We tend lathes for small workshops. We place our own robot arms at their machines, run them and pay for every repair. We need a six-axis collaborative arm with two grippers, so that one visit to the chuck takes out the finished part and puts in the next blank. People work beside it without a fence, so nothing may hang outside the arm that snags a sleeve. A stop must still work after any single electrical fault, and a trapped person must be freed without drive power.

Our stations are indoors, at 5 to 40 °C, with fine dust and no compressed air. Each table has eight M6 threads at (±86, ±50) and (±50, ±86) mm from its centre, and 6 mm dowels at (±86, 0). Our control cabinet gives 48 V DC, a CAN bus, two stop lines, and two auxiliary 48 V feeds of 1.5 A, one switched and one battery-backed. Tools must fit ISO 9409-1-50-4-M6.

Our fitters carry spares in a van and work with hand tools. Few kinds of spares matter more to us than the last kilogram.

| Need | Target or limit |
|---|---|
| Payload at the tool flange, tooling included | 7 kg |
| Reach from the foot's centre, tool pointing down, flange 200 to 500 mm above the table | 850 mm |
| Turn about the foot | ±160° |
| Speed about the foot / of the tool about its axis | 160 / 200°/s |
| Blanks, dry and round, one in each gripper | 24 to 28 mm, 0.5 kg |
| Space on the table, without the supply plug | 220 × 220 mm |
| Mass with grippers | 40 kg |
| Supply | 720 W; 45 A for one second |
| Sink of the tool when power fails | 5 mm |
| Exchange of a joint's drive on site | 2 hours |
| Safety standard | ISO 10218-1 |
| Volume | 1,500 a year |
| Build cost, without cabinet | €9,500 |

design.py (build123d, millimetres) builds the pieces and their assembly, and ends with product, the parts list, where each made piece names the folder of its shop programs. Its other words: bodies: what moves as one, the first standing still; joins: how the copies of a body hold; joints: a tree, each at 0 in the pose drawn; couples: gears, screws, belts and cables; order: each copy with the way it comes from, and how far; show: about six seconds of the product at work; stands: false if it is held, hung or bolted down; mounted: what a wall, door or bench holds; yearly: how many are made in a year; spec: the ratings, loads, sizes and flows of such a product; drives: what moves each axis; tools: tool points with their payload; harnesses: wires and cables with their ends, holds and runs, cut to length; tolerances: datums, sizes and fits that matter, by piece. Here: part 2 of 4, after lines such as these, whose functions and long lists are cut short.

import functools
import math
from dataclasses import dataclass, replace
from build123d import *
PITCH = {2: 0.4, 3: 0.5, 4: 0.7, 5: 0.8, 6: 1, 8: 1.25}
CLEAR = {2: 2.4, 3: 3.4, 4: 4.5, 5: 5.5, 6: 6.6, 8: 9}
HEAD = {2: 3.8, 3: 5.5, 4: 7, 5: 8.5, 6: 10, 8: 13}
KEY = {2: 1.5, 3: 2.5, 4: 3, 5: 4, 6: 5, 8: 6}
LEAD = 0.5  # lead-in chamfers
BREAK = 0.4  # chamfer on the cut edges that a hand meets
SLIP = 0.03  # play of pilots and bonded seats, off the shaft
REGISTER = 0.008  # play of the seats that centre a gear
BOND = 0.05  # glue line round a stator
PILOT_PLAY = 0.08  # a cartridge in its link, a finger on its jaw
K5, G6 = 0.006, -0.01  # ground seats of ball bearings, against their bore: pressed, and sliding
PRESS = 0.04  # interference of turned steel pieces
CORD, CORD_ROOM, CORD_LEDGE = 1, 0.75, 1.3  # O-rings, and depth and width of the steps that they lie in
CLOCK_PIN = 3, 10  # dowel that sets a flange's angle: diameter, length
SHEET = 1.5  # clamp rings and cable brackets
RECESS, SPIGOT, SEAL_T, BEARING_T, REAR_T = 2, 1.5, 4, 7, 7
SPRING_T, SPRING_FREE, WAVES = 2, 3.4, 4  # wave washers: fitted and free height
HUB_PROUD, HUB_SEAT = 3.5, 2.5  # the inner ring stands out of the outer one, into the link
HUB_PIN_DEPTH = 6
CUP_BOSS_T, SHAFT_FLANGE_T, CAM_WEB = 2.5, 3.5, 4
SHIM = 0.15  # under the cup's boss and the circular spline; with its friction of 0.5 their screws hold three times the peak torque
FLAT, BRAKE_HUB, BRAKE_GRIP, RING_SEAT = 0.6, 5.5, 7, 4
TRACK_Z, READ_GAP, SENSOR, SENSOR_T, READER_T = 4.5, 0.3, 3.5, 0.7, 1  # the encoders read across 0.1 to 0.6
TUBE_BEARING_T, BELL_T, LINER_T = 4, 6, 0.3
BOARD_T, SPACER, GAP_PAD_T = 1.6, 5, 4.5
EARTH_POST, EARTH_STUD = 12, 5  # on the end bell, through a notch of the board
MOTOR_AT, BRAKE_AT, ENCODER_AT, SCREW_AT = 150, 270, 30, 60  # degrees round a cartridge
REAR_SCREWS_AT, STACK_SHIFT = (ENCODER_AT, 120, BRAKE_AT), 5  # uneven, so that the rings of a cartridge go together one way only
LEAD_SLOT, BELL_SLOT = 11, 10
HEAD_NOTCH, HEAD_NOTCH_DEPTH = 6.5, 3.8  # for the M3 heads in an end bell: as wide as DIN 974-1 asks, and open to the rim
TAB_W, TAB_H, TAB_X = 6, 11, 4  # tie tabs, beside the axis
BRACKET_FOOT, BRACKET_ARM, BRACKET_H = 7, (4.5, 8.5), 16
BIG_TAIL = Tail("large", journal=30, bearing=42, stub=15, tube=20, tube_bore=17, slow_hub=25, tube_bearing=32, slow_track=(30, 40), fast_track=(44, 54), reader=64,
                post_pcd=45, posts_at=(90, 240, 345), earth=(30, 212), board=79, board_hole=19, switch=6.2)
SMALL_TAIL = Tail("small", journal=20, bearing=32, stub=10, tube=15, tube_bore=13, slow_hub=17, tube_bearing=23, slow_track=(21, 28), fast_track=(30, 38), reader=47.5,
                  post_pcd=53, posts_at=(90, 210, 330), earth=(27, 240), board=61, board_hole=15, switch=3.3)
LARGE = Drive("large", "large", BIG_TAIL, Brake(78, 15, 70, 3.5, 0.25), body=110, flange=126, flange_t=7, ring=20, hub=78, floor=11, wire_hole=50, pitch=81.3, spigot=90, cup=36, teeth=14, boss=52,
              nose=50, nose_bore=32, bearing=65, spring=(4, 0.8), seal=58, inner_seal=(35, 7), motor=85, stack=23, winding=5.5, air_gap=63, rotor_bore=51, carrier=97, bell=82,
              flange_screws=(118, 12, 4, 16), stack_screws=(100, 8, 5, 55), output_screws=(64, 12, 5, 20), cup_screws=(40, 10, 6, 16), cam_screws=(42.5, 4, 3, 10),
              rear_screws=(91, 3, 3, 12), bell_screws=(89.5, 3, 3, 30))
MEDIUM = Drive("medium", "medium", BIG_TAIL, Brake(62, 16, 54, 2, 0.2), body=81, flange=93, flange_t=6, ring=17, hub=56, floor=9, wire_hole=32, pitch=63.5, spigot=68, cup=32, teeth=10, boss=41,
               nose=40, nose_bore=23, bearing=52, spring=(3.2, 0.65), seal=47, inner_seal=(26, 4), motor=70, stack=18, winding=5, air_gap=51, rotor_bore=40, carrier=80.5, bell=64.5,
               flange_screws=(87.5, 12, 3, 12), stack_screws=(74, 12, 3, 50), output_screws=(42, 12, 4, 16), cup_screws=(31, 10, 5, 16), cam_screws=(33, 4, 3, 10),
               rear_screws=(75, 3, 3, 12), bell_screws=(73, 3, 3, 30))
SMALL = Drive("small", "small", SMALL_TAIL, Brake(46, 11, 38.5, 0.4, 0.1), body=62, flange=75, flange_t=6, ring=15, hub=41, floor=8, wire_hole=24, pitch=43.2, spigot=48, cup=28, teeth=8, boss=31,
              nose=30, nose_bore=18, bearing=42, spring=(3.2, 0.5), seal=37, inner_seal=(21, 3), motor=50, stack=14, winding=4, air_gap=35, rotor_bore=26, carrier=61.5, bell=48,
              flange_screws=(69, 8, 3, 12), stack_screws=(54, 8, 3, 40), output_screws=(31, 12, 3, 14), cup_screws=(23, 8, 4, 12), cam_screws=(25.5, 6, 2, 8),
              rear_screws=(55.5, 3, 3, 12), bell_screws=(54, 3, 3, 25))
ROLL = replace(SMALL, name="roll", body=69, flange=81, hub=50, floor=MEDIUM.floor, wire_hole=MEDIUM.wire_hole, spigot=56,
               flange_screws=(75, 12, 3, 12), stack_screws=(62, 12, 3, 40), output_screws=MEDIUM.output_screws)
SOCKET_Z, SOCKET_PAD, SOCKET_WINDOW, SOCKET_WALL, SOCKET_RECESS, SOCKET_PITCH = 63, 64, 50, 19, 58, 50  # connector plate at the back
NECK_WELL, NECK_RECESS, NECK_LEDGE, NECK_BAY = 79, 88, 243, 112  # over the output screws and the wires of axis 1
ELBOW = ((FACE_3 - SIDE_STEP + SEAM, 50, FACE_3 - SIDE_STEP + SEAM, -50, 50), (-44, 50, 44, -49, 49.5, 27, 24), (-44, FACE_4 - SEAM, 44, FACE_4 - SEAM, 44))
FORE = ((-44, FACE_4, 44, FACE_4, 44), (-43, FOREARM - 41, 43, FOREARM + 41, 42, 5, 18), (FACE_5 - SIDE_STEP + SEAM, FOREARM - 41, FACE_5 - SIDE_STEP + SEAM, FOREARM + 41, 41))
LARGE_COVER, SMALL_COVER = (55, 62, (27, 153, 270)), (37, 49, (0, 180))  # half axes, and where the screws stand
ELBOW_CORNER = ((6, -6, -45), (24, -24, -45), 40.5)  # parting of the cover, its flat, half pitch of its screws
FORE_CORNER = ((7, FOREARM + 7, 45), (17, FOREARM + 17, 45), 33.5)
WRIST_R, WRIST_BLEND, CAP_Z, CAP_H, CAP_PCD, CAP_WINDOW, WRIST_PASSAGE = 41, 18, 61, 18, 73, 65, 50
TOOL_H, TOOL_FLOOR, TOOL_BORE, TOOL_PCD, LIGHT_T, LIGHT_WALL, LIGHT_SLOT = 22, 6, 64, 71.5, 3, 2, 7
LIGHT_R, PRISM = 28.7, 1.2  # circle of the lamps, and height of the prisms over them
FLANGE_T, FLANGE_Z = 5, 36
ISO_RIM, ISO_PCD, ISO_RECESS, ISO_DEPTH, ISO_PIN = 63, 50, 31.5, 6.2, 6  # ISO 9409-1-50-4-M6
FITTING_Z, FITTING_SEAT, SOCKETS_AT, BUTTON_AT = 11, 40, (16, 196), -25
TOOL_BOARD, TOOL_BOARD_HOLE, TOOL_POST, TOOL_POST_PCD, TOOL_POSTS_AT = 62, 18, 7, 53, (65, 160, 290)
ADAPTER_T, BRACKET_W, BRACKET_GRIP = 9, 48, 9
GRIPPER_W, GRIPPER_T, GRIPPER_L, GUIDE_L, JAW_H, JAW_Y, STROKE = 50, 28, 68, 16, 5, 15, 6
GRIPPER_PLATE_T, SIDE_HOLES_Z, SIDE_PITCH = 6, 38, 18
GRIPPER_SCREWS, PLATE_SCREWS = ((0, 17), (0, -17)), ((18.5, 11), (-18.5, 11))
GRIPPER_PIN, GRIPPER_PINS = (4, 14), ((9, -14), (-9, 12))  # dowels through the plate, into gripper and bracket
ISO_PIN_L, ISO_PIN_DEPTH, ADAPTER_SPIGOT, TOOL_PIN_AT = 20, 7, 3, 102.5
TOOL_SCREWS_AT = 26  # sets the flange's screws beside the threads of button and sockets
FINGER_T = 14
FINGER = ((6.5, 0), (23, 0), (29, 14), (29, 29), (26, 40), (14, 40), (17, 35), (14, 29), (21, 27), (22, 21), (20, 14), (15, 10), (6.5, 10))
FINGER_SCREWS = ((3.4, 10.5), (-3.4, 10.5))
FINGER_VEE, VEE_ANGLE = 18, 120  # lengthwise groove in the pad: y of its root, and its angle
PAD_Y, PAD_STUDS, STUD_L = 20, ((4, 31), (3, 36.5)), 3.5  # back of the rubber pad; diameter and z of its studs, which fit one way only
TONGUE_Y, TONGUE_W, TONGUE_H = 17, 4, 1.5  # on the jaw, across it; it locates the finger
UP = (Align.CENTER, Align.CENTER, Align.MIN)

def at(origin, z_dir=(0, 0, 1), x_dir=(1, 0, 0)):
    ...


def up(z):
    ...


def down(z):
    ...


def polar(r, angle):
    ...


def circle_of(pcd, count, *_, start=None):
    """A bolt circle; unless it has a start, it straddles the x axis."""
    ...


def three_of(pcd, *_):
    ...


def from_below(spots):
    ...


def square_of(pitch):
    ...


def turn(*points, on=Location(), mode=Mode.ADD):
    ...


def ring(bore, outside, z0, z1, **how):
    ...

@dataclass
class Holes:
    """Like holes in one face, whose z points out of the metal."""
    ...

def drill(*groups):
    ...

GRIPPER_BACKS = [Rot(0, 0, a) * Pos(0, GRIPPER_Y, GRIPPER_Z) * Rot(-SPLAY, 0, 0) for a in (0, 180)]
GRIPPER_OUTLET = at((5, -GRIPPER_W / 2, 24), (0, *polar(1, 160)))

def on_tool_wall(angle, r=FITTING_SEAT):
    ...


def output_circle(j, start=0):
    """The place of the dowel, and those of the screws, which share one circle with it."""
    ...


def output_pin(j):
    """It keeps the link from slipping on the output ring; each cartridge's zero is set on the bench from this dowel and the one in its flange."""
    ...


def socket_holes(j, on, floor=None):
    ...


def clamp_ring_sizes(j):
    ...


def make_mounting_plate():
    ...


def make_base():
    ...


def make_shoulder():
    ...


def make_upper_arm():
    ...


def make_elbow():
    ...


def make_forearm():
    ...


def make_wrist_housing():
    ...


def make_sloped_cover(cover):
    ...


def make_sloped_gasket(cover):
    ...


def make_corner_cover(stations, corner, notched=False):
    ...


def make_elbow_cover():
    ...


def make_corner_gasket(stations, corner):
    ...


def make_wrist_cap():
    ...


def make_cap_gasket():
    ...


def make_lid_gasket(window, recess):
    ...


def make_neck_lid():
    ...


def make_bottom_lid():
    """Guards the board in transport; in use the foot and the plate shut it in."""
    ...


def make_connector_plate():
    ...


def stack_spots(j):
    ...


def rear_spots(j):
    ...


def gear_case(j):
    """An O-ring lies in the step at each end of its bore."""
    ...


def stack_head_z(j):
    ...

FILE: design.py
def stator_carrier(j):
    """The seal stops on one side of a shoulder; from the other, the wave washer presses on the front bearing, which slides."""
    wall_z, seat_z, spring_z = j.bearing_z + BEARING_T, j.cup_z + CORD_ROOM, j.bearing_z - SPRING_T
    waist = [(j.body - 0.5, wall_z), (j.carrier, wall_z + (j.body - j.carrier) / 2)] if j.carrier < j.body - 1 else []
    outside = [(j.body - 0.5, j.carrier_z, LEAD), *waist, (j.carrier, j.rear_z, LEAD)]
    bore = [(j.spigot, j.carrier_z, 0.3), (j.spigot, seat_z), (j.seal, seat_z, 0.3), (j.seal, j.seal_z), (j.seal - 2, j.seal_z), (j.seal - 2, spring_z),
            (j.bearing + REGISTER, spring_z), (j.bearing + REGISTER, wall_z, LEAD), (j.motor - 3, wall_z), (j.motor - 3, j.stator_z), (j.motor + BOND, j.stator_z), (j.motor + BOND, j.rear_z, 0.3)]
    _, _, m, length = j.stack_screws
    return outside, bore, [Holes(down(j.carrier_z), stack_spots(j), m, stack_head_z(j) + length - j.carrier_z + 2 * PITCH[m], "tap", blind=True),
                           Holes(up(j.rear_z), rear_spots(j), 3, 7.5, "tap", blind=True)]


def posts(tail):
    return [polar(tail.post_pcd / 2, angle) for angle in tail.posts_at]


def lead_radius(j):
    return (j.motor + j.air_gap) / 4


def rear_flange(j):
    """Its bearing locates the rotor: a lip lies before the outer ring, and the brake's plate behind it."""
    front, lip, seat, pilot = j.rear_z - RECESS, j.brake_z - BEARING_T - 0.1, j.tail.bearing + REGISTER, j.motor + BOND - REGISTER
    outside = [(pilot, front, LEAD), (pilot, j.rear_z), (j.carrier, j.rear_z, 0.3), (j.carrier, j.step_z, 0.3), (j.bell - SLIP, j.step_z), (j.bell - SLIP, j.brake_z, 0.3)]
    bore = [(j.tail.bearing - 3, front), (j.tail.bearing - 3, lip), (seat, lip), (seat, j.brake_z, 0.3)]
    return outside, bore, [Holes(up(j.step_z), rear_spots(j), CLEAR[3], REAR_T - SPIGOT),
                           Holes(up(j.brake_z), three_of(j.brake.pcd), 3, REAR_T + RECESS, "tap"),
                           Holes(up(j.step_z), three_of(*j.bell_screws), 3, REAR_T - SPIGOT, "tap")]


def end_bell(j):
    """Carries the encoder reader and the output shaft's tail bearing, and takes the heat of the board's bridge."""
    tail, shelf, lip = j.tail, j.reader_z - 5, j.reader_z + TUBE_BEARING_T
    height, seat = j.bell_z - j.step_z, tail.tube_bearing + SLIP
    outside = [(j.carrier, j.step_z, 0.3), (j.carrier, j.bell_z, 0.3)]
    bore = [(j.bell, j.step_z, 0.3), (j.bell, shelf), (tail.reader, shelf), (tail.reader, j.reader_z), (seat, j.reader_z, 0.3), (seat, lip),
            (tail.tube_bearing - 2.5, lip), (tail.tube_bearing - 2.5, lip + 1), (tail.tube + 3, lip + 1), (tail.tube + 3, j.bell_z)]
    in_rim = tail.post_pcd > tail.reader
    return outside, bore, [Holes(up(j.bell_z), three_of(*j.bell_screws), CLEAR[3], height),
                           Holes(up(j.bell_z), [*posts(tail), polar(*tail.earth)], 3, BELL_T + in_rim, "tap", blind=in_rim),
                           Holes(up(j.bell_z), reader_screws(tail), 2, BELL_T, "tap")]


def reader_screws(tail):
    return three_of(tail.reader - 4.6)


def bell_slots(j):
    """For the leads of motor, brake and encoders, and the heads of the rear flange's screws."""
    return [(angle, j.tail.reader / 2 + 2, BELL_SLOT) for angle in (MOTOR_AT, *REAR_SCREWS_AT)]


def head_notches(j):
    """For the heads of the bell's own screws."""
    pcd, count, *_ = j.bell_screws
    return [(SCREW_AT + 360 * k / count, pcd / 2, HEAD_NOTCH) for k in range(count)]


def rotor_shaft(j):
    front, collar, rotor, journal = j.cup_z - SPIGOT, j.bearing_z + BEARING_T, j.stator_z - 2, j.tail.journal
    track_end, seal_end, tail_bore = j.bearing_z - 1, front + j.inner_seal[1] + LEAD, j.tail.tube + 1
    outside = [(j.seal_track, front, LEAD), (j.seal_track, track_end), (j.nose + K5, track_end), (j.nose + K5, collar), (j.nose + 3.5, collar), (j.nose + 3.5, rotor),
               (j.rotor_bore - SLIP, rotor), (j.rotor_bore - SLIP, rotor + j.stack + 5, LEAD), (journal + 3.5, rotor + j.stack + 5), (journal + 3.5, j.rear_z),
               (journal + K5, j.rear_z), (journal + K5, j.shaft_end - RING_SEAT, 0.3), (ring_seat(j.tail) - SLIP, j.shaft_end - RING_SEAT), (ring_seat(j.tail) - SLIP, j.shaft_end, 0.3)]
    bore = [(j.inner_seal[0], front, 0.3), (j.inner_seal[0], seal_end), (j.nose_bore, seal_end), (j.nose_bore, rotor + j.stack - 5), (tail_bore, rotor + j.stack), (tail_bore, j.shaft_end, 0.3)]
    _, _, m, length = j.cam_screws
    return outside, bore, [Holes(down(front), circle_of(*j.cam_screws), m, length - CAM_WEB + 1, "tap", blind=True)]


def ring_seat(tail):
    return tail.journal - 2 * FLAT - 0.3


def output_shaft(j):
    """Drawn tube. Its nose centres the cup on the roller bearing, with an O-ring in the step at its end; the inner seal runs on its ground shank."""
    tail, face, step = j.tail, j.ring + CUP_BOSS_T, j.tube_z + CORD_LEDGE
    neck, seat_end = tail.tube_nose - 2 * CORD_ROOM, face + SHAFT_FLANGE_T + 1
    outside = [(neck, j.tube_z), (neck, step), (tail.tube_nose - SLIP, step, 0.2), (tail.tube_nose - SLIP, face), (tail.tube_seat + PRESS, face), (tail.tube_seat + PRESS, seat_end),
               (tail.tube + G6, seat_end), (tail.tube + G6, j.bell_z, LEAD)]
    return outside, [(tail.tube_bore, j.tube_z), (tail.tube_bore, j.bell_z)], []


def shaft_flange(j):
    """Pressed on the output shaft up to its nose; the cup screws pass through it."""
    front, back = j.ring + CUP_BOSS_T, j.ring + CUP_BOSS_T + SHAFT_FLANGE_T
    holes = Holes(down(front), circle_of(*j.cup_screws), CLEAR[j.cup_screws[2]], SHAFT_FLANGE_T)
    return [(j.boss, front, LEAD), (j.boss, back)], [(j.tail.tube_seat, front, 0.2), (j.tail.tube_seat, back)], [holes]


def cable_sleeve(j):
    """Lines the way of the wires through the link's floor; the tab of the clamp ring keeps it in."""
    top, end, nose = 0.3 - (TOOL_FLOOR if j is SMALL else j.floor), j.tube_z - 0.1, j.tail.tube_nose
    outside = [(nose + 3, top, 0.8), (nose + 3, 0), (nose + 0.08, 0), (nose + 0.08, end, 0.3)]
    return outside, [(j.tail.wire_way, top, 1.5), (j.tail.wire_way, end, 0.3)], []


def wire_guide(tail):
    """Stands on the end bell, shut in by the board, and keeps the wires off the turning end of the output shaft and the liner in it."""
    low, high, neck, foot = -SPACER, BOARD_T + 1, tail.board_hole - 0.2, tail.tube + 5
    outside = [(foot, low), (foot, low + 1), (neck + 1.8, low + 1), (neck + 1.8, -0.1), (neck, -0.1), (neck, high, 0.3)]
    return outside, [(tail.tube + 1, low), (tail.tube + 1, low + 0.3), (tail.wire_way, low + 0.3), (tail.wire_way, high, 0.8)], []


def make_turned(outside, bore, holes):
    with BuildPart() as piece:
        turn(*outside, *bore[::-1])
        drill(*holes)
    return piece.part


def make_gear_case(j):
    return make_turned(*gear_case(j))


def make_stator_carrier(j):
    return make_turned(*stator_carrier(j))


def make_output_shaft(j):
    return make_turned(*output_shaft(j))


def make_shaft_flange(j):
    return make_turned(*shaft_flange(j))


def make_wire_guide(tail):
    return make_turned(*wire_guide(tail))


def make_cable_sleeve(j):
    return make_turned(*cable_sleeve(j))


def rim_slot(angle, radius, width):
    """A slot that runs in from the rim to this radius; in a sketch."""
    SlotCenterPoint(polar(radius + 15, angle), polar(radius, angle), width, mode=Mode.ADD)


def make_rear_flange(j):
    with BuildPart() as flange:
        add(make_turned(*rear_flange(j)))
        with BuildSketch(Plane.XY.offset(j.brake_z)):
            rim_slot(MOTOR_AT, lead_radius(j) + 2, LEAD_SLOT)
        extrude(amount=-REAR_T - RECESS, mode=Mode.SUBTRACT)
    return flange.part


def make_end_bell(j):
    with BuildPart() as bell:
        add(make_turned(*end_bell(j)))
        with BuildSketch(Plane.XY.offset(j.step_z)):
            for slot in bell_slots(j):
                rim_slot(*slot)
        extrude(amount=j.bell_z - j.step_z, mode=Mode.SUBTRACT)
        with BuildSketch(Plane.XY.offset(j.bell_z)):
            for notch in head_notches(j):
                rim_slot(*notch)
        extrude(amount=-HEAD_NOTCH_DEPTH, mode=Mode.SUBTRACT)
    return bell.part


def make_rotor_shaft(j):
    with BuildPart() as shaft:
        add(make_turned(*rotor_shaft(j)))
        with Locations(up(j.brake_z)), PolarLocations(j.tail.journal / 2 - FLAT + 2, 2):  # flats that drive the brake's hub
            Box(4, j.tail.journal, j.tail.stub, align=UP, mode=Mode.SUBTRACT)
    return shaft.part


def bent_tab(x, way, y, width, height):
    """A tab of sheet, bent up so that its inner face stands at x; way: the side on which its outer face lies."""
    with BuildSketch(Plane.XZ.offset(-y)) as tab:
        with Locations((x - way * SHEET, 2 * SHEET)):
            Circle(2 * SHEET)
            Circle(SHEET, mode=Mode.SUBTRACT)
            Rectangle(3 * SHEET, 3 * SHEET, align=(Align.MIN if way > 0 else Align.MAX, Align.MAX), mode=Mode.INTERSECT)
        with Locations((x + way * SHEET / 2, 2 * SHEET)):
            Rectangle(SHEET, height - 2 * SHEET, align=(Align.CENTER, Align.MIN))
    extrude(tab.sketch, width / 2, both=True)


def clamp_ring_holes(j):
    pin, screws = output_circle(j, start=90)
    return Holes(up(SHEET), screws, CLEAR[j.output_screws[2]], SHEET), Holes(up(SHEET), pin, output_pin(j) + 0.2, SHEET)


def make_clamp_ring(j):
    """Spreads the output screws' load on the casting, and holds the wires on its tab."""
    bore, outside = clamp_ring_sizes(j)
    with BuildPart() as clamp:
        ring(bore, outside, 0, SHEET)
        with Locations((TAB_X + 2 * SHEET, 0, 0)):
            Box(bore / 2 - TAB_X - SHEET, TAB_W, SHEET, align=(Align.MIN, Align.CENTER, Align.MIN))
        bent_tab(TAB_X + SHEET, -1, 0, TAB_W, TAB_H)
        drill(*clamp_ring_holes(j))
    return clamp.part


def bracket_leg(tail):
    """The upright of the cable bracket, as (y, z): it reaches over the board's parts to the axis."""
    post, (low, high) = tail.post_pcd / 2, BRACKET_ARM
    near, far = post - BRACKET_FOOT / 2, post + BRACKET_FOOT / 2
    return [(far, low), (far, high), (TAB_W / 2, high), (TAB_W / 2, BRACKET_H), (-TAB_W / 2, BRACKET_H), (-TAB_W / 2, low), (near, low)]


def bracket_hole(tail):
    return Holes(up(SHEET), [(0, tail.post_pcd / 2)], CLEAR[3], SHEET)


def make_cable_bracket(tail):
    post, x = tail.post_pcd / 2, TAB_X + SHEET
    with BuildPart() as bracket:
        with Locations((TAB_X, post, 0)):
            Box(TAB_X + BRACKET_FOOT / 2, BRACKET_FOOT, SHEET, align=(Align.MAX, Align.CENTER, Align.MIN))
        bent_tab(x, 1, post, BRACKET_FOOT, BRACKET_ARM[0])
        with BuildSketch(Plane.YZ.offset(x)):
            Polygon(*bracket_leg(tail), align=None)
        extrude(amount=SHEET, dir=(1, 0, 0))
        drill(bracket_hole(tail))
    return bracket.part


def drive_board(tail):
    """Diameter, middle hole, screws, and the notches for leads and earth post as (angle, radius, width)."""
    edge = tail.board / 2
    return tail.board, tail.board_hole, posts(tail), [(MOTOR_AT, edge - 1, LEAD_SLOT), (BRAKE_AT, edge - 1, 6), (ENCODER_AT, edge - 1, 7), (*tail.earth[::-1], 8)]


def drive_plugs(tail):
    """Where the plugs stand on a drive board, as (radius, angle). One trunk comes along the axis, the other from the side."""
    edge, hole = tail.board / 2, tail.board_hole / 2
    own = {"motor": ((hole + edge) / 2 - 3, MOTOR_AT), "brake": (edge - 7.5, BRAKE_AT + 18), "encoder": (edge - 6, ENCODER_AT + 31)}
    if tail is BIG_TAIL:
        return {**own, "axis power": (16, 285), "axis signal": (24, 278), "side power": (32, 6), "side signal": (33.5, 341)}
    return {**own, "axis power": (13, 240), "axis signal": (14.5, 295), "side power": (12.5, 0), "side signal": (23.5, 2), "axis tool": (23.5, 309)}


def bridge_grid(tail):
    """The bridge's transistors stand under the motor plug in two rows of three: their pitch, and how far each row lies from the plug."""
    return 0.6 * tail.switch + 2.6, tail.switch / 2 + 3.15


def tool_board():
    return TOOL_BOARD, TOOL_BOARD_HOLE, TOOL_POSTS, [(angle, TOOL_BOARD / 2 - 3, 10) for angle in (*SOCKETS_AT, BUTTON_AT)]


def make_board(outside, hole, screws, notches):
    with BuildPart() as board:
        ring(hole, outside, 0, BOARD_T)
        with BuildSketch():
            for notch in notches:
                rim_slot(*notch)
        extrude(amount=BOARD_T, mode=Mode.SUBTRACT)
        drill(Holes(up(BOARD_T), screws, 3.2, BOARD_T))
    return board.part


def make_drive_board(tail):
    return make_board(*drive_board(tail))


def make_tool_board():
    return make_board(*tool_board())


# ---------------------------------------------------------------- tool housing, flange and gripper mount
TOOL_POSTS = [polar(TOOL_POST_PCD / 2, angle) for angle in TOOL_POSTS_AT]
LIGHTS_AT = [45 * k for k in range(8)]
FITTING_HOLES = [Holes(on_tool_wall(angle, WRIST_R), [(0, 0)], 8, (2 * WRIST_R - TOOL_BORE) / 2 + 0.5, "tap", sink=(12, WRIST_R - FITTING_SEAT), fine=0.5) for angle in (*SOCKETS_AT, BUTTON_AT)]
ISO_SCREWS, ISO_PIN_AT = circle_of(ISO_PCD, 4), [(0, ISO_PCD / 2)]
BRACKET_TOP = FLANGE_Z + ADAPTER_T
TOOL_PIN = [polar(TOOL_PCD / 2, TOOL_PIN_AT)]
TOOL_SCREWS = circle_of(TOOL_PCD, 8, start=TOOL_SCREWS_AT)


def tool_housing():
    j, rebate = SMALL, 2 * (WRIST_R - LIGHT_WALL)
    outside = [(j.body - 2, -HUB_SEAT, LEAD), (j.body - 2, 0), (2 * WRIST_R, 0, LEAD), (2 * WRIST_R, TOOL_H - LIGHT_T), (rebate, TOOL_H - LIGHT_T), (rebate, TOOL_H, 0.3)]
    bore = [(j.hub, -HUB_SEAT, LEAD), (j.hub, 0), (j.wire_hole, 0), (j.wire_hole, TOOL_FLOOR), (TOOL_BORE, TOOL_FLOOR), (TOOL_BORE, TOOL_H, LEAD)]
    return outside, bore, [*socket_holes(j, up(TOOL_FLOOR), TOOL_FLOOR),
                           Holes(up(TOOL_FLOOR), TOOL_POSTS, 3, TOOL_FLOOR + HUB_SEAT, "tap"),  # shut by the posts, which go in with sealant
                           Holes(up(TOOL_H), TOOL_SCREWS, 3, 5, "tap", blind=True),
                           Holes(up(TOOL_H), TOOL_PIN, CLOCK_PIN[0], CLOCK_PIN[1] - FLANGE_T, "ream", blind=True)]


def tool_flange():
    rim = TOOL_H + FLANGE_T
    outside = [(TOOL_BORE - SLIP, TOOL_H - 1.5, 0.3), (TOOL_BORE - SLIP, TOOL_H), (2 * WRIST_R, TOOL_H, BREAK), (2 * WRIST_R, rim, 0.8), (ISO_RIM, rim), (ISO_RIM, FLANGE_Z, LEAD)]
    bore = [(TOOL_BORE - 4, TOOL_H - 1.5), (TOOL_BORE - 4, TOOL_H + 1), (40, TOOL_H + 1, 1), (40, FLANGE_Z - ISO_DEPTH - 2), (0, FLANGE_Z - ISO_DEPTH - 2),
            (0, FLANGE_Z - ISO_DEPTH), (ISO_RECESS, FLANGE_Z - ISO_DEPTH), (ISO_RECESS, FLANGE_Z, LEAD)]
    return outside, bore, [Holes(up(rim), TOOL_SCREWS, CLEAR[3], FLANGE_T, sink=(6, 3), lead=BREAK),
                           Holes(up(FLANGE_Z), ISO_SCREWS, 6, 8.5, "tap", blind=True),
                           Holes(up(FLANGE_Z), ISO_PIN_AT, ISO_PIN, ISO_PIN_DEPTH, "ream", blind=True),
                           Holes(up(rim), TOOL_PIN, CLOCK_PIN[0], FLANGE_T, "ream")]


def gripper_adapter():
    """A spigot on each face, and the flange's pin through it, locate the bracket."""
    spigot, low, high = ISO_RECESS - SLIP, FLANGE_Z - 4, BRACKET_TOP + ADAPTER_SPIGOT
    outside = [(spigot, low, LEAD), (spigot, FLANGE_Z), (ISO_RIM, FLANGE_Z, LEAD), (ISO_RIM, BRACKET_TOP, LEAD), (spigot, BRACKET_TOP), (spigot, high, LEAD)]
    return outside, [(20, low), (20, high)], [Holes(up(BRACKET_TOP), ISO_SCREWS, CLEAR[6], ADAPTER_T), Holes(up(BRACKET_TOP), ISO_PIN_AT, ISO_PIN, ADAPTER_T, "ream")]


def make_tool_housing():
    with BuildPart() as housing:
        add(make_turned(*tool_housing()))
        with BuildSketch(Plane.XY.offset(TOOL_H)):
            for angle in LIGHTS_AT:
                rim_slot(angle, TOOL_BORE / 2 - 3, LIGHT_SLOT)
        extrude(amount=-LIGHT_T, mode=Mode.SUBTRACT)
        drill(*FITTING_HOLES)
    return housing.part


def make_tool_flange():
    return make_turned(*tool_flange())


def make_light_ring():
    """Its spokes reach in through the windows and end in a prism over each lamp. It is bedded in clear silicone, which seals the windows."""
    low, high, inner = TOOL_H - LIGHT_T, TOOL_H - 0.2, WRIST_R - LIGHT_WALL + 0.2
    with BuildPart() as guide:
        with BuildSketch(Plane.XZ):
            Polygon((LIGHT_R - PRISM / 2, low), (inner + 0.5, low), (inner + 0.5, high), (TOOL_BORE / 2 + 0.5, low + PRISM), (LIGHT_R + PRISM / 2, low + PRISM), align=None)
        spoke = extrude(amount=LIGHT_SLOT / 2 - 0.5, both=True, mode=Mode.PRIVATE)
        with PolarLocations(0, len(LIGHTS_AT)):
            add(spoke)
        ring(2 * inner, 2 * WRIST_R, low, high)
    return guide.part


def make_gripper_adapter():
    return make_turned(*gripper_adapter())


def bracket_outline():
    """(y, z) of the V that carries both grippers."""
    seat = GRIPPER_BACKS[0] * up(-GRIPPER_PLATE_T)
    outer, inner = ((seat * Pos(0, v, 0)).position for v in (GRIPPER_W / 2 - 1, 1 - GRIPPER_W / 2))
    half = [(outer.Y - 3, BRACKET_TOP), (outer.Y, outer.Z), (inner.Y, inner.Z)]
    return half + [(-y, z) for y, z in half[::-1]]


BRACKET_END = bracket_outline()[2][1]
BRACKET_HOLES = Holes(up(BRACKET_END), ISO_SCREWS, CLEAR[6], BRACKET_END - BRACKET_TOP, sink=(10.5, BRACKET_END - BRACKET_TOP - BRACKET_GRIP))
BRACKET_TAPS = [Holes(back * up(-GRIPPER_PLATE_T), PLATE_SCREWS, 4, 9.5, "tap", blind=True) for back in GRIPPER_BACKS]
GRIPPER_PIN_DEPTH = (GRIPPER_PIN[1] - GRIPPER_PLATE_T) / 2
BRACKET_PIN = Holes(down(BRACKET_TOP), from_below(ISO_PIN_AT), ISO_PIN, ISO_PIN_L - ISO_PIN_DEPTH - ADAPTER_T + 1, "ream", blind=True)
BRACKET_DOWELS = [Holes(back * up(-GRIPPER_PLATE_T), GRIPPER_PINS, GRIPPER_PIN[0], GRIPPER_PIN_DEPTH + 0.5, "ream", blind=True, point=0.3) for back in GRIPPER_BACKS]
PLATE_DOWELS = Holes(up(0), GRIPPER_PINS, GRIPPER_PIN[0], GRIPPER_PLATE_T, "ream")
GRIPPER_PLATE_HOLES = [Holes(up(0), PLATE_SCREWS, CLEAR[4], GRIPPER_PLATE_T, sink=(7.5, 4)), Holes(down(-GRIPPER_PLATE_T), GRIPPER_SCREWS, CLEAR[4], GRIPPER_PLATE_T, sink=(7.5, 4.2))]
FINGER_HOLES = Holes(up(FINGER[-1][1]), FINGER_SCREWS, CLEAR[3], FINGER[-1][1])
PAD_SEAT = at((0, PAD_Y, 0), (0, -1, 0))
STUD_HOLES = [Holes(PAD_SEAT, [(0, z)], d, STUD_L + 0.5, blind=True) for d, z in PAD_STUDS]


def make_gripper_bracket():
    with BuildPart() as bracket:
        with BuildSketch(Plane.YZ):
            Polygon(*bracket_outline(), align=None)
        extrude(amount=BRACKET_W / 2, both=True)
        ring(0, ISO_RECESS, BRACKET_TOP, BRACKET_TOP + ADAPTER_SPIGOT + LEAD, mode=Mode.SUBTRACT)
        drill(BRACKET_HOLES, BRACKET_PIN, *BRACKET_TAPS, *BRACKET_DOWELS)
    return bracket.part


def make_gripper_plate():
    with BuildPart() as plate:
        with BuildSketch():
            RectangleRounded(BRACKET_W, GRIPPER_W, 3)
        extrude(amount=-GRIPPER_PLATE_T)
        drill(*GRIPPER_PLATE_HOLES, PLATE_DOWELS)
    return plate.part


def finger_outline(seat=PAD_Y, pad=False):
    """(y, z) of a finger up to the seat of its pad, or of the pad before it."""
    with BuildSketch() as outline:
        Polygon(*FINGER, align=None)
        fillet(outline.vertices().filter_by_position(Axis.Y, 9, 50).filter_by_position(Axis.X, 10, 50), 2.2)
        with Locations((0, FINGER[9][1])):
            Rectangle(seat, FINGER[4][1], align=(Align.MIN, Align.MIN), mode=Mode.INTERSECT if pad else Mode.SUBTRACT)
    return outline.sketch


def make_finger():
    with BuildPart() as finger:
        extrude(Plane.YZ * finger_outline(), FINGER_T / 2, both=True)
        with Locations((0, TONGUE_Y, 0)):
            Box(FINGER_T, TONGUE_W, TONGUE_H + 0.3, align=UP, mode=Mode.SUBTRACT)
        drill(FINGER_HOLES, *STUD_HOLES)
    return finger.part


def make_finger_pad():
    """Nitrile rubber of 80 Shore A, bonded with toughened acrylic; its studs locate it and take the weight of the work."""
    with BuildPart() as pad:
        extrude(Plane.YZ * finger_outline(pad=True), FINGER_T / 2, both=True)
        with BuildSketch(Plane.XY.offset(FINGER[9][1])):
            Polygon((0, FINGER_VEE), *((side * FINGER_T / 2, FINGER_VEE - FINGER_T / 2 / math.tan(math.radians(VEE_ANGLE / 2))) for side in (-1, 1)), align=None)
        extrude(amount=FINGER[4][1], mode=Mode.SUBTRACT)
        for d, z in PAD_STUDS:
            turn((0, -STUD_L), (d - 2 * BOND, -STUD_L, LEAD), (d - 2 * BOND, 0), (0, 0), on=PAD_SEAT * Pos(0, z))
    return pad.part


# ---------------------------------------------------------------- bought parts
def make_ring(bore, outside, z0, z1):
    with BuildPart() as piece:
        ring(bore, outside, z0, z1)
    return piece.part


def make_screw(m, length, head):
    """ISO 4762 cap screw, ISO 7380 button screw or ISO 4026 set screw."""
    top = {"cap": m, "button": 0.55 * m, "set": 0}[head]
    crown = {"cap": [(HEAD[m], 0), (HEAD[m], top, m / 10)], "button": [(1.9 * m, 0), (1.9 * m, 0.1 * m), (1.55 * m, 0.38 * m), (m, top)], "set": []}[head]
    with BuildPart() as screw:
        turn((0, -length), (m, -length, PITCH[m] / 2), (m, 0), *crown, (0, top))
        with BuildSketch(Plane.XY.offset(top)):
            RegularPolygon({"cap": KEY[m], "button": 2 * m / 3, "set": m / 2}[head] / 2, 6, major_radius=False)
        extrude(amount=-0.4 * m, mode=Mode.SUBTRACT)
    return screw.part


def make_dowel(d, length):
    with BuildPart() as pin:
        turn((0, 0), (d, 0, 0.3), (d, length, 0.3), (0, length))
    return pin.part


def make_diamond_pin(d, length):
    """Its head touches the hole only on two lands, at +y and -y: it sets a link's angle, and leaves the centring to the pilot."""
    with BuildPart() as pin:
        turn((0, HUB_PIN_DEPTH), (d - SLIP, HUB_PIN_DEPTH), (d - SLIP, length, LEAD), (0, length))
        with BuildSketch():
            half = [(d / 8, -d / 2), (0.4 * d, 0), (d / 8, d / 2)]
            Polygon(*half, *((-x, -y) for x, y in half), align=None)
        extrude(amount=length, mode=Mode.INTERSECT)
        turn((0, 0), (d, 0, 0.3), (d, HUB_PIN_DEPTH), (0, HUB_PIN_DEPTH))
    return pin.part


def make_o_ring(inside):
    with BuildPart() as seal:
        Torus((inside + CORD) / 2, CORD / 2)
    return seal.part


def make_standoff(length, stud=6):
    with BuildPart() as post:
        with BuildSketch():
            RegularPolygon(5.5 / 2, 6, major_radius=False)
        extrude(amount=length)
        ring(0, 3, -stud, 0)
        ring(0, 3, max(length - 10, 1), length, mode=Mode.SUBTRACT)
    return post.part


def roller_threads(j):
    (_, _, m, length), (_, _, cup_m, cup_length) = j.output_screws, j.cup_screws
    return [Holes(down(0), output_circle(j)[1], m, length - j.floor + 1, "tap"),
            Holes(up(j.ring), circle_of(*j.cup_screws), cup_m, cup_length - CUP_BOSS_T - SHAFT_FLANGE_T + 2, "tap")]


def make_roller_inner(j):
    bore, pin = [(j.tail.tube_nose, 0, LEAD), (j.tail.tube_nose, j.ring, LEAD)], Holes(down(0), output_circle(j)[0], output_pin(j), HUB_PIN_DEPTH)
    return make_turned([(j.hub, 0, LEAD), (j.hub, j.ring - 0.5), (j.boss, j.ring - 0.5), (j.boss, j.ring)], bore, [*roller_threads(j), pin])


def make_roller_outer(j):
    m = j.stack_screws[2]
    bore = [(j.hub + 5, HUB_PROUD), (j.hub + 5, HUB_PROUD + 3), (j.hub + 0.1, HUB_PROUD + 3), (j.hub + 0.1, j.ring)]
    holes = Holes(down(HUB_PROUD), stack_spots(j), CLEAR[m], j.ring, sink=(HEAD[m] + 0.4, stack_head_z(j) - HUB_PROUD))
    return make_turned([(j.body - REGISTER, HUB_PROUD), (j.body - REGISTER, j.ring, LEAD)], bore, [holes])


def make_lip_seal(shaft, outside, width):
    """It stands on its closed back; the lip and the open side, at the top, face the grease."""
    with BuildPart() as seal:
        turn((outside, 0), (outside, width), (outside - 1.6, width), (outside - 1.6, 1), (shaft + 2.4, 1), (shaft + 1.4, width - 0.4), (shaft, width - 0.4), (shaft, width - 1.2), (shaft + 1, 0))
    return seal.part


def make_circular_spline(j):
    front, rim, pilot = j.cup_z - j.teeth, j.body - 0.5, j.spigot - REGISTER
    outside = [(pilot, front, 0.2), (pilot, j.spline_z), (rim, j.spline_z, 0.3), (rim, j.carrier_z, 0.3), (pilot, j.carrier_z), (pilot, j.cup_z, 0.2)]
    return make_turned(outside, [(j.pitch + 0.2, front), (j.pitch + 0.2, j.cup_z)], [Holes(up(j.carrier_z), stack_spots(j), CLEAR[j.stack_screws[2]], j.teeth)])


def make_flexspline(j):
    skin, top = j.pitch - 0.4, j.ring + CUP_BOSS_T
    outside = [(j.boss, j.ring + SHIM), (j.boss, j.ring + 1), (skin, j.ring + 1, 1.5), (skin, j.cup_z)]
    bore = [(j.tail.tube_nose, j.ring + SHIM), (j.tail.tube_nose, top), (j.boss, top), (j.boss, j.ring + 1.6), (skin - 1.4, j.ring + 1.6, 1.1), (skin - 1.4, j.cup_z)]
    return make_turned(outside, bore, [Holes(up(top), circle_of(*j.cup_screws), CLEAR[j.cup_screws[2]], CUP_BOSS_T)])


def make_friction_shim(j):
    with BuildPart() as shim:
        ring(j.tail.tube_nose + 0.4, j.boss, j.ring, j.ring + SHIM)
        drill(Holes(up(j.ring + SHIM), circle_of(*j.cup_screws), CLEAR[j.cup_screws[2]], SHIM))
    return shim.part


def make_spline_shim(j):
    holes = Holes(up(j.spline_z), stack_spots(j), CLEAR[j.stack_screws[2]], SHIM)
    return make_turned([(j.body - 1, j.case_end), (j.body - 1, j.spline_z)], [(j.spigot + 0.2, j.case_end), (j.spigot + 0.2, j.spline_z)], [holes])


def preload(j):
    """Newtons that the wave washer puts on the rotor's bearings."""
    (width, strip), outside = j.spring, j.bearing - 0.5
    return round((SPRING_FREE - SPRING_T) * 206000 * width * strip ** 3 * WAVES ** 4 / (3.88 * (outside - width) ** 3) * outside / (outside - 2 * width), -1)


def make_wave_washer(j):
    """A gapped strip, squeezed from its free height to 0.3 over the room before the bearing."""
    (width, strip), height = j.spring, SPRING_T + 0.3
    with BuildPart() as washer:
        for angle in range(3, 358, 6):
            with BuildSketch(Plane.XZ.rotated((0, 0, angle))):
                with Locations((j.bearing / 2 - 0.25 - width / 2, (height + (height - strip) * math.cos(math.radians(WAVES * angle))) / 2)):
                    Rectangle(width, strip)
        loft()
    return washer.part

def make_wave_generator(j):
    race, front, web = j.pitch - 2.2, j.cup_z - j.teeth + 1, j.cup_z - SPIGOT
    balls = [(0.76 * j.pitch, front), (0.78 * j.pitch, front), (0.78 * j.pitch, front + 1.5), (0.88 * j.pitch, front + 1.5), (0.88 * j.pitch, front)]
    outside = [(0.72 * j.pitch, web - CAM_WEB), *balls, (race, front, LEAD), (race, j.cup_z)]
    bore = [(j.nose_bore, web - CAM_WEB), (j.nose_bore, web), (j.seal_track + REGISTER, web), (j.seal_track + REGISTER, j.cup_z)]
    return make_turned(outside, bore, [Holes(up(web), circle_of(*j.cam_screws), CLEAR[j.cam_screws[2]], CAM_WEB)])


def make_stator(j):
    front, back, coil = j.stator_z, j.stator_z + j.stack, (j.air_gap + 2.6, j.motor - 5)
    with BuildPart() as stator:
        turn((j.air_gap, front), (coil[0], front), (coil[0], front - j.winding, 1), (coil[1], front - j.winding, 1), (coil[1], front), (j.motor, front),
             (j.motor, back), (coil[1], back), (coil[1], j.leads_z, 1), (coil[0], j.leads_z, 1), (coil[0], back), (j.air_gap, back))
        with Locations(up(front)), PolarLocations(j.air_gap / 2, 18):
            Box(2.4, 1.2, j.stack, align=UP, mode=Mode.SUBTRACT)
    return stator.part


def make_rotor(j):
    with BuildPart() as rotor:
        ring(j.rotor_bore, j.air_gap - 1.2, j.stator_z - 2, j.stator_z + j.stack + 2)
        with Locations(up(j.stator_z - 2)), PolarLocations(j.air_gap / 2 - 0.6, 16):
            Box(3, 0.6, j.stack + 4, align=UP, mode=Mode.SUBTRACT)
    return rotor.part


def make_ball_ring(bore, outside, width, inner):
    """One ring of a thin ball bearing."""
    split_d, groove = bore + (outside - bore) / 3, (outside - bore) / 8
    track = [(split_d, width / 2 - groove), (split_d - groove, (width - groove) / 2), (split_d - groove, (width + groove) / 2), (split_d, width / 2 + groove)]
    with BuildPart() as race:
        if inner:
            turn((bore, 0, 0.3), (split_d, 0), *track, (split_d, width), (bore, width, 0.3))
        else:
            land, balls = outside - (outside - bore) / 3, [(d + 0.1, z) for d, z in track[::-1]]
            turn((split_d + 0.1, 0.5), (land, 0.5), (land, 0), (outside, 0, 0.3), (outside, width, 0.3), (land, width), (land, width - 0.5), (split_d + 0.1, width - 0.5), *balls)
    return race.part


def make_brake_magnet(j):
    """Friction plate, armature and coil body, released, with the room for the disc between them."""
    d, t, hole, room = j.brake.d, j.brake.t, j.tail.journal + 6.4, j.brake.pcd - 4.4
    bore = [(hole, 0), (hole, 1.5), (room, 1.5), (room, 4), (hole, 4), (hole, t)]
    outside = [(d, 0), (d, 1.5), (d - 1, 1.5), (d - 1, 4), (d, 4), (d, t, LEAD)]
    return make_turned(outside, bore, [Holes(up(t), three_of(j.brake.pcd), CLEAR[3], t, sink=(6, t - BRAKE_GRIP))])


def brake_spline(tail, play=0.0):
    with BuildSketch() as spline:
        RegularPolygon((tail.journal + 3.5 + play) / 2, 12, major_radius=False)
    return spline.sketch


def make_brake_hub(j):
    """Fast on the flats of the rotor shaft; the disc slides along its twelve sides."""
    with BuildPart() as hub:
        extrude(brake_spline(j.tail), BRAKE_HUB)
        with BuildSketch():
            Circle(j.tail.journal / 2 + SLIP)
            Rectangle(j.tail.journal - 2 * FLAT + 0.04, 2 * j.tail.journal, mode=Mode.INTERSECT)
        extrude(amount=BRAKE_HUB, mode=Mode.SUBTRACT)
    return hub.part


def make_brake_disc(j):
    with BuildPart() as disc:
        ring(0, j.brake.pcd - 5.4, 1.6, 3.9)
        extrude(brake_spline(j.tail, play=0.06), BRAKE_HUB, mode=Mode.SUBTRACT)
    return disc.part


def make_motor_encoder_ring(tail):
    """Its steel web reaches round behind the output's ring, so that both tracks lie in one plane."""
    hub, (inner, outer) = tail.journal + 5, tail.fast_track
    bore = [(ring_seat(tail), LEAD - RING_SEAT), (ring_seat(tail), 0), (tail.tube + 1, 0), (tail.tube + 1, 2.5), (inner, 2.5), (inner, TRACK_Z)]
    return make_turned([(hub, LEAD - RING_SEAT), (hub, 1.5), (outer, 1.5), (outer, TRACK_Z)], bore, [])


def make_output_encoder_ring(tail):
    """It is bonded on the output shaft. Its hub slides in the tail bearing, for the aluminium housing grows more than the shaft."""
    rim, hub = tail.slow_track[1], tail.slow_hub + G6
    end = TRACK_Z + READ_GAP + SENSOR_T + READER_T + TUBE_BEARING_T
    outside = [(rim, 3), (rim, TRACK_Z), (hub, TRACK_Z), (hub, end, 0.3)]
    return make_turned(outside, [(tail.tube + 0.02, 3, 0.3), (tail.tube + 0.02, end)], [])


def make_encoder_reader(tail):
    """It hangs under z = 0, with a sensor facing the middle of each track, and a tab for its leads."""
    with BuildPart() as reader:
        with BuildSketch():
            Circle((tail.reader - 0.1) / 2)
            SlotCenterPoint(polar(tail.reader / 2 - 3, ENCODER_AT), polar(tail.board / 2 - 3.5, ENCODER_AT), 7)
            Circle((tail.tube_bearing - 2.5) / 2, mode=Mode.SUBTRACT)
        extrude(amount=-READER_T)
        with Locations(up(-READER_T - SENSOR_T)), Locations((sum(tail.fast_track) / 4, 0), (-sum(tail.slow_track) / 4, 0)):
            Box(SENSOR, SENSOR, SENSOR_T, align=UP)
        drill(Holes(up(0), reader_screws(tail), 2.2, READER_T))
    return reader.part


def make_gap_pad(tail):
    with BuildPart() as pad:
        Box(3 * bridge_grid(tail)[0] - 1, max(tail.switch - 1.2, 3), GAP_PAD_T, align=UP)
    return pad.part


BASE_PINS = circle_of(14, 9) + circle_of(5, 4)


def make_base_socket():
    with BuildPart() as socket:
        turn((0, -12), (20, -12), (20, 0), (27, 0), (27, 4, LEAD), (23, 4), (23, 20, 1), (19, 20), (19, 8), (0, 8))
        with Locations(up(8)), Locations(*BASE_PINS):
            Cylinder(0.5, 8, align=UP)
    return socket.part


def make_lock_nut(thread_d, flats):
    with BuildPart() as nut:
        with BuildSketch():
            RegularPolygon(flats / 2, 6, major_radius=False)
            Circle(thread_d / 2, mode=Mode.SUBTRACT)
        extrude(amount=3)
    return nut.part


SOCKET_H, PLUG_AXIS, PLUG_L, OUTLET_L = 5, 7.5, 18, 46


def make_tool_socket():
    with BuildPart() as socket:
        turn((0, -7.5), (8, -7.5), (8, 0), (11, 0), (11, SOCKET_H, LEAD), (8, SOCKET_H), (8, 0.6), (0, 0.6))
    return socket.part


def make_push_button(d, length, top):
    with BuildPart() as button:
        turn((0, -length), (d, -length), (d, 0), (d + 3.8, 0), (d + 3.8, 2, LEAD), (d + 1, 2), (d + 1, 1), (d + 0.4, 1), (d + 0.4, top, LEAD), (0, top))
    return button.part


def make_angled_plug():
    with BuildPart() as plug:
        turn((0, -3.6), (8, -3.6), (8, 0), (10, 0), (10, 3), (9, 3), (9, PLUG_AXIS + 4.5, 1.5), (0, PLUG_AXIS + 4.5))
        turn((0, 0), (7.6, 0), (7.6, 9), (5.5, PLUG_L), (0, PLUG_L), on=at((0, 0, PLUG_AXIS), (1, 0, 0), (0, 0, 1)))
    return plug.part


GRIPPER_THREADS = Holes(down(0), GRIPPER_SCREWS, 4, 8, "tap")
JAW_THREADS = Holes(up(0), FINGER_SCREWS, 3, 8, "tap")


def make_gripper_body():
    with BuildPart() as body:
        Box(GRIPPER_T, GRIPPER_W, GRIPPER_L, align=UP)
        chamfer(body.edges().filter_by(Axis.Z), 1.5)
        drill(GRIPPER_THREADS, Holes(down(0), from_below(GRIPPER_PINS[:1]), GRIPPER_PIN[0], GRIPPER_PIN_DEPTH + 0.5))
        with BuildSketch():  # slot for the second dowel
            first, second = (Vector(*spot) for spot in GRIPPER_PINS)
            SlotCenterPoint(second, second + (second - first).normalized() / 2, GRIPPER_PIN[0])
        extrude(amount=GRIPPER_PIN_DEPTH + 0.5, mode=Mode.SUBTRACT)
        for side in (1, -1):  # side mounting holes with a pin hole between each pair, and the seams of the side plates
            face = at((side * GRIPPER_T / 2, 0, 0), (side, 0, 0), (0, side, 0))
            drill(Holes(face, [(v, SIDE_HOLES_Z + u) for v, u in square_of(SIDE_PITCH)] + [(-14 * side, 8)], 3, 4), Holes(face, [(v * SIDE_PITCH / 2, SIDE_HOLES_Z) for v in (1, -1)], 2, 3))
            with Locations(face * Pos(0, GRIPPER_L / 2)), GridLocations(GRIPPER_W - 9, 0, 2, 1):
                Box(0.5, GRIPPER_L, 0.8, mode=Mode.SUBTRACT)
        turn((0, -4), (9, -4), (9, 8), (6, 16), (0, 16), on=GRIPPER_OUTLET)
    return body.part


def make_gripper_guide():
    with BuildPart() as guide:
        with Locations(up(GRIPPER_L)):
            Box(GRIPPER_T, GRIPPER_W, GUIDE_L, align=UP)
        chamfer(guide.edges().filter_by(Axis.Z), 1.5)
        with Locations(up(GRIPPER_L + GUIDE_L - 8)):  # T-slot for the jaws
            Box(FINGER_T + 6.1, 47, 4.1, align=UP, mode=Mode.SUBTRACT)
            Box(FINGER_T + 0.1, 47, 8, align=UP, mode=Mode.SUBTRACT)
            Box(FINGER_T + 1, 47, 7, mode=Mode.SUBTRACT)
    return guide.part


def make_gripper_jaw():
    with BuildPart() as jaw:
        with Locations((0, JAW_Y, -JAW_H - 7.95)):
            Box(FINGER_T + 6, 17, 4, align=UP)
            Box(FINGER_T, 17, JAW_H + 7.95, align=UP)
        with Locations((4, JAW_Y + 7, -JAW_H - 10.95)):
            Box(6.4, 30, 2.4, align=(Align.CENTER, Align.MAX, Align.MIN))
            Box(6.4, 14, 3, align=(Align.CENTER, Align.MAX, Align.MIN))
        with Locations((0, TONGUE_Y, 0)):
            Box(FINGER_T, TONGUE_W - PILOT_PLAY, TONGUE_H, align=UP)
        drill(JAW_THREADS)
    return jaw.part


# ---------------------------------------------------------------- parts list
PIECES, MAKERS = {}, {}
WHITE, WHITE_PLASTIC, BLACK = "#e6e8e4 paint", "#e6e8e4 plastic", "#16171b anodised"
CAST, BAR, SHAFT_STEEL, STAINLESS, SHEET_ALU, COVER_PLASTIC = "aluminium A356", "aluminium 6061-T6", "steel C45", "stainless steel 304", "aluminium 5052-H32", "PC-ABS"
ACETAL, RUBBER = "acetal (POM)", "rubber NBR"


def made(name, material, finish, maker, *sizes):
    PIECES[name] = {"folder": name.lower().replace(" ", "_"), "material": material, "finish": finish}
    MAKERS[name] = functools.partial(maker, *sizes)


def bought(name, sold_as, material, finish, grams, maker, *sizes, **more):
    PIECES[name] = {"bought": sold_as, "material": material, "finish": finish, "grams": grams, **more}
    MAKERS[name] = functools.partial(maker, *sizes)


def screw(m, length, head="cap"):
    """All come with a nylon locking patch (DIN 267-28); cap screws are of class 12.9."""
    name = f"{head.capitalize()} screw M{m}x{length} with nylon patch"
    PIECES[name] = {"bought": f"{dict(cap='ISO4762', button='ISO7380', set='ISO4026')[head]} M{m}x{length}", "finish": "blackened steel" if head == "cap" else "stainless steel"}
    MAKERS[name] = functools.partial(make_screw, m, length, head)
    return name


def dowel(d, length):
    name = f"Dowel pin {d}x{length}"
    PIECES[name] = {"bought": f"ISO2338 {d}x{length}", "finish": "steel"}
    MAKERS[name] = functools.partial(make_dowel, d, length)
    return name


def diamond_pin(d, length):
    name = f"Diamond pin {d}x{length}"
    bought(name, f"hardened locating pin {d} x {length}, diamond head, shank m6", "steel", "steel", round(d * d * length / 210, 1), make_diamond_pin, d, length)
    return name


def o_ring(outside):
    """The O-ring that lies against a bore of this size."""
    inside = outside - 2 * CORD
    name = f"O-ring {inside}x{CORD}"
    PIECES[name] = {"bought": f"ORING {inside}x{CORD}", "material": RUBBER, "finish": "black rubber"}
    MAKERS[name] = functools.partial(make_o_ring, inside)
    return name


def thread(male, d, pitch, z0, z1):
    return {"male": male, "d": d, "pitch": pitch, "from": [0, 0, z0], "to": [0, 0, z1]}


made("Mounting plate", "mild steel S235", "blackened steel", make_mounting_plate)
made("Base", CAST, WHITE, make_base)
made("Shoulder", CAST, WHITE, make_shoulder)
made("Upper arm", CAST, WHITE, make_upper_arm)
made("Elbow", CAST, WHITE, make_elbow)
made("Forearm", CAST, WHITE, make_forearm)
made("Wrist housing", CAST, WHITE, make_wrist_housing)
made("Shoulder cover", COVER_PLASTIC, WHITE_PLASTIC, make_sloped_cover, LARGE_COVER)
made("Upper arm cover", COVER_PLASTIC, WHITE_PLASTIC, make_sloped_cover, SMALL_COVER)
made("Elbow cover", COVER_PLASTIC, WHITE_PLASTIC, make_elbow_cover)
made("Forearm cover", COVER_PLASTIC, WHITE_PLASTIC, make_corner_cover, FORE, FORE_CORNER)
made("Wrist cover", COVER_PLASTIC, WHITE_PLASTIC, make_wrist_cap)
made("Shoulder gasket", "foam", "grey rubber", make_sloped_gasket, LARGE_COVER)
made("Upper arm gasket", "foam", "grey rubber", make_sloped_gasket, SMALL_COVER)
made("Elbow gasket", "foam", "grey rubber", make_corner_gasket, ELBOW, ELBOW_CORNER)
made("Forearm gasket", "foam", "grey rubber", make_corner_gasket, FORE, FORE_CORNER)
made("Wrist gasket", "foam", "grey rubber", make_cap_gasket)
made("Connector gasket", "foam", "grey rubber", make_lid_gasket, SOCKET_WINDOW, SOCKET_RECESS)
made("Neck gasket", "foam", "grey rubber", make_lid_gasket, NECK_WELL, NECK_RECESS)
made("Neck lid", SHEET_ALU, WHITE, make_neck_lid)
made("Bottom lid", SHEET_ALU, WHITE, make_bottom_lid)
made("Connector plate", SHEET_ALU, WHITE, make_connector_plate)
made("Tool housing", BAR, BLACK, make_tool_housing)
made("Tool flange", BAR, BLACK, make_tool_flange)
made("Light ring", "PC", "#e0404a translucent plastic", make_light_ring)
made("Tool board", "FR4", "green", make_tool_board)
made("Gripper adapter", BAR, BLACK, make_gripper_adapter)
made("Gripper bracket", BAR, BLACK, make_gripper_bracket)
made("Gripper plate", BAR, BLACK, make_gripper_plate)
made("Finger", BAR, BLACK, make_finger)
made("Finger pad", RUBBER, "black rubber", make_finger_pad)

# Motors and ball bearings are stock sizes; gear sets, roller bearings, brakes and seals are ordered with these bores and bolt circles
# gear size, its rated and peak torque, speed, motor torque, grams of: cup, wave generator, stator, rotor, brake magnet, hub and disc
CORES = {"large": (32, 178, 330, 180, 2.4, (90, 270, 460, 190, 340, 9, 41)),
         "medium": (25, 87, 170, 180, 1.25, (55, 110, 270, 112, 200, 9, 21)),
         "small": (17, 31, 60, 225, 0.42, (28, 40, 112, 49, 75, 6, 7))}
for j in (LARGE, MEDIUM, SMALL):
    size, torque, _, _, motor_torque, grams = CORES[j.core]
    made(f"Rear flange {j.core}", BAR, "aluminium", make_rear_flange, j)
    made(f"End bell {j.core}", BAR, "aluminium", make_end_bell, j)
    made(f"Rotor shaft {j.core}", SHAFT_STEEL, "steel", make_rotor_shaft, j)
    made(f"Output shaft {j.core}", SHAFT_STEEL, "chrome" if j is SMALL else "steel", make_output_shaft, j)
    made(f"Shaft flange {j.core}", SHAFT_STEEL, "steel", make_shaft_flange, j)
    made(f"Clamp ring {j.core}", STAINLESS, "stainless steel", make_clamp_ring, j)
    gear = f"strain wave reducer, high-torque hollow cup component set {size}, 100 to 1, {torque} N m"
    motor = f"frameless torque motor {j.motor} x {j.stack}, bore {j.rotor_bore}, {motor_torque} N m, 48 V, {3800 if j is SMALL else 3000} rpm"
    brake = f"spring-applied hollow shaft brake {j.brake.torque} N m, 48 V, {j.brake.d} x {j.brake.t}, disc floating on its hub"
    tube, liner, liner_l = j.tail.tube, j.tail.wire_way, j.bell_z - j.tube_z
    spring = f"wave washer for a {j.bearing} mm bearing, {WAVES} waves, strip {j.spring[0]} x {j.spring[1]}, {SPRING_FREE} free, {preload(j):.0f} N at {SPRING_T}"
    bought(f"Flexspline {j.core}", gear, "alloy steel", "bright steel", grams[0], make_flexspline, j)
    bought(f"Wave generator {j.core}", gear, "bearing steel", "bright steel", grams[1], make_wave_generator, j)
    bought(f"Motor stator {j.core}", motor, "laminated silicon steel", "copper", grams[2], make_stator, j)
    bought(f"Motor rotor {j.core}", motor, "steel ring with neodymium magnets", "nickel", grams[3], make_rotor, j)
    bought(f"Brake magnet {j.core}", brake, "mild steel S235", "zinc steel", grams[4], make_brake_magnet, j)
    bought(f"Brake hub {j.core}", brake, "steel", "blackened steel", grams[5], make_brake_hub, j)
    bought(f"Brake disc {j.core}", brake, "steel with linings", "blackened steel", grams[6], make_brake_disc, j)
    bought(f"Friction shim {j.core}", f"diamond-coated friction shim for the cup of gear size {size}", "spring steel", "nickel", round(j.boss ** 2 / 1800, 1), make_friction_shim, j)
    bought(f"Motor seal {j.core}", f"rotary shaft seal {j.nose} x {j.seal} x {SEAL_T}, fkm", "rubber FKM", "black rubber", round(j.nose / 10), make_lip_seal, j.seal_track, j.seal, SEAL_T)
    bought(f"Inner seal {j.core}", "rotary shaft seal {} x {} x {}, fkm".format(tube, *j.inner_seal), "rubber FKM", "black rubber", j.inner_seal[1] - 2, make_lip_seal, tube + G6, *j.inner_seal)
    bought(f"Wave washer {j.core}", spring, "spring steel", "blackened steel", round(j.bearing * math.prod(j.spring) / 45, 1), make_wave_washer, j, flexible=True)
    bought(f"Shaft liner {j.core}", f"PTFE sleeving, bore {liner}, wall {LINER_T}, {liner_l:g} long", "PTFE", "white plastic", round(liner * liner_l / 480, 1), make_ring, liner, liner + 2 * LINER_T, j.tube_z, j.bell_z)
for j, grams in ((LARGE, (380, 620, 540)), (MEDIUM, (110, 240, 250)), (ROLL, (90, 190, 135)), (SMALL, (60, 120, 130))):  # grams of: spline, inner and outer roller ring
    made(f"Gear case {j.name}", BAR, "aluminium", make_gear_case, j)  # bare, for it earths the link
    made(f"Stator carrier {j.name}", BAR, "aluminium", make_stator_carrier, j)
    made(f"Cable sleeve {j.name}", ACETAL, "white plastic", make_cable_sleeve, j)
    roller = f"bolted crossed roller bearing {j.tail.tube_nose} x {j.body} x {j.ring} for gear size {CORES[j.core][0]}"
    bought(f"Circular spline {j.name}", PIECES[f"Flexspline {j.core}"]["bought"], "ductile iron", "grey steel", grams[0], make_circular_spline, j)
    bought(f"Spline shim {j.name}", f"diamond-coated friction shim {j.spigot} x {j.body} for the circular spline", "spring steel", "nickel", round((j.body ** 2 - j.spigot ** 2) / 1250, 1), make_spline_shim, j)
    bought(f"Output bearing inner ring {j.name}", roller, "bearing steel", "bright steel", grams[1], make_roller_inner, j, threads=[t for h in roller_threads(j) for t in h.threads()])
    bought(f"Output bearing outer ring {j.name}", roller, "bearing steel", "bright steel", grams[2], make_roller_outer, j)
    bought(f"Output seal {j.name}", f"rotary shaft seal {j.hub} x {j.hub + 5} x 3, nbr", RUBBER, "black rubber", round(j.hub / 15), make_lip_seal, j.hub, j.hub + 5, 3)
for tail, grams in ((BIG_TAIL, (36, 19, 6)), (SMALL_TAIL, (20, 8, 4))):
    made(f"Drive board {tail.name}", "FR4", "green", make_drive_board, tail)
    made(f"Cable bracket {tail.name}", STAINLESS, "stainless steel", make_cable_bracket, tail)
    made(f"Wire guide {tail.name}", ACETAL, "white plastic", make_wire_guide, tail)
    bought(f"Motor encoder ring {tail.name}", f"magnetic encoder ring, absolute 17 bit, bore {ring_seat(tail):g}", "stainless steel 430", "black plastic", grams[0], make_motor_encoder_ring, tail)
    bought(f"Output encoder ring {tail.name}", f"magnetic encoder ring, absolute 19 bit, bore {tail.tube}, hub {tail.slow_hub} g6", "stainless steel 430", "black plastic", grams[1], make_output_encoder_ring, tail)
    # The turn counter tells +200 from -160 degrees on axis 6; without power the brake keeps the count true
    bought(f"Encoder reader {tail.name}", f"dual absolute magnetic encoder reader {tail.reader:g} with non-volatile turn counter, BiSS-C, 3.3 V, with leads", "FR4", "blue plastic", grams[2], make_encoder_reader, tail)
    bought(f"Gap pad {tail.name}", f"thermal pad, soft silicone, 5 W/mK, self-adhesive, {GAP_PAD_T} thick, cut for the {tail.name} bridge", "silicone", "grey rubber", round(tail.switch / 5, 1), make_gap_pad, tail)
for bore, outside, width, grams in ((17, 23, TUBE_BEARING_T, 4), (25, 32, TUBE_BEARING_T, 7), (20, 32, BEARING_T, 18), (30, 42, BEARING_T, 26), (40, 52, BEARING_T, 33), (50, 65, BEARING_T, 52)):
    for side in ("inner", "outer"):
        bought(f"Ball bearing {bore}x{outside} {side} ring", f"thin section bearing {bore} x {outside} x {width}, radial" + ", clearance C3" * (width == BEARING_T), "bearing steel", "bright steel", grams / 2,
               make_ball_ring, bore, outside, width, side == "inner")
bought("Tool board post", f"brass spacer post M3, {TOOL_POST} long, with a stud of 6", "brass C360", "brass", 1.4, make_standoff, TOOL_POST, threads=[thread(True, 3, 0.5, 0, -6), thread(False, 3, 0.5, TOOL_POST, 1)])
bought("Earth post", f"brass spacer post M3, {EARTH_POST} long, with a stud of {EARTH_STUD}, tinned", "brass C360", "nickel", 2.4, make_standoff, EARTH_POST, EARTH_STUD,
       threads=[thread(True, 3, 0.5, 0, -EARTH_STUD), thread(False, 3, 0.5, EARTH_POST, EARTH_POST - 10)])
bought("Board spacer", f"spacer sleeve 3.2 x 6 x {SPACER}, brass", "brass C360", "brass", 0.8, make_ring, 3.2, 6, 0, SPACER)
bought("Foot washer", "ISO7089 M8", "steel", "zinc steel", 2, make_ring, 8.4, 16, 0, 1.6)
bought("Base socket", "M23 hybrid panel connector, 60 V: 5 contacts of 28 A, 4 of 8 A and 4 for data", "brass C360", "nickel", 48, make_base_socket, threads=[thread(True, 20, 1.5, 0, -12)])
bought("Base socket nut", "lock nut M20 x 1.5", "brass C360", "nickel", 5, make_lock_nut, 20, 24, threads=[thread(False, 20, 1.5, 0, 3)])
bought("Release button", "sealed flush push button 12 mm, 48 V, 2 A, with leads", "stainless steel 303", "stainless steel", 9, make_push_button, 12, 12, 1.8, threads=[thread(True, 12, 0.75, 0, -12)])
bought("Release button nut", "lock nut M12 x 0.75", "brass C360", "nickel", 1.5, make_lock_nut, 12, 14, threads=[thread(False, 12, 0.75, 0, 3)])
bought("Tool socket", "M8 panel socket, 4 pins, 30 V, 3 A, screw-in, with leads", "brass C360", "nickel", 5, make_tool_socket, threads=[thread(True, 8, 0.5, 0, -7.5), thread(False, 8, 1, SOCKET_H, 0.6)])
bought("Lead-through button", "sealed push button 8 mm, 24 V, 0.1 A, with leads", "stainless steel 303", "stainless steel", 4, make_push_button, 8, 7.5, 2.6, threads=[thread(True, 8, 0.5, 0, -7.5)])
bought("Gripper plug", "moulded M8 cable plug, 4 pins, angled, 30 V, 3 A", "TPU", "black plastic", 6, make_angled_plug, threads=[thread(True, 8, 1, 0, -3.6)])
GRIPPER = "electric parallel gripper 50 with servo motor, encoder, holding brake and rack gearing, 24 V, PNP inputs to open and close, 140 N, 6 mm a jaw"
bought("Gripper body", GRIPPER, "aluminium", "#5c6068 paint", 290, make_gripper_body, threads=GRIPPER_THREADS.threads())
bought("Gripper guide", GRIPPER, "steel", "blackened steel", 110, make_gripper_guide)
bought("Gripper jaw", GRIPPER, "steel", "blackened steel", 25, make_gripper_jaw, threads=JAW_THREADS.threads())
bought("Gripper lead coupling", GRIPPER, "brass C360", "nickel", 6, make_ring, 0, 6, 16, OUTLET_L)
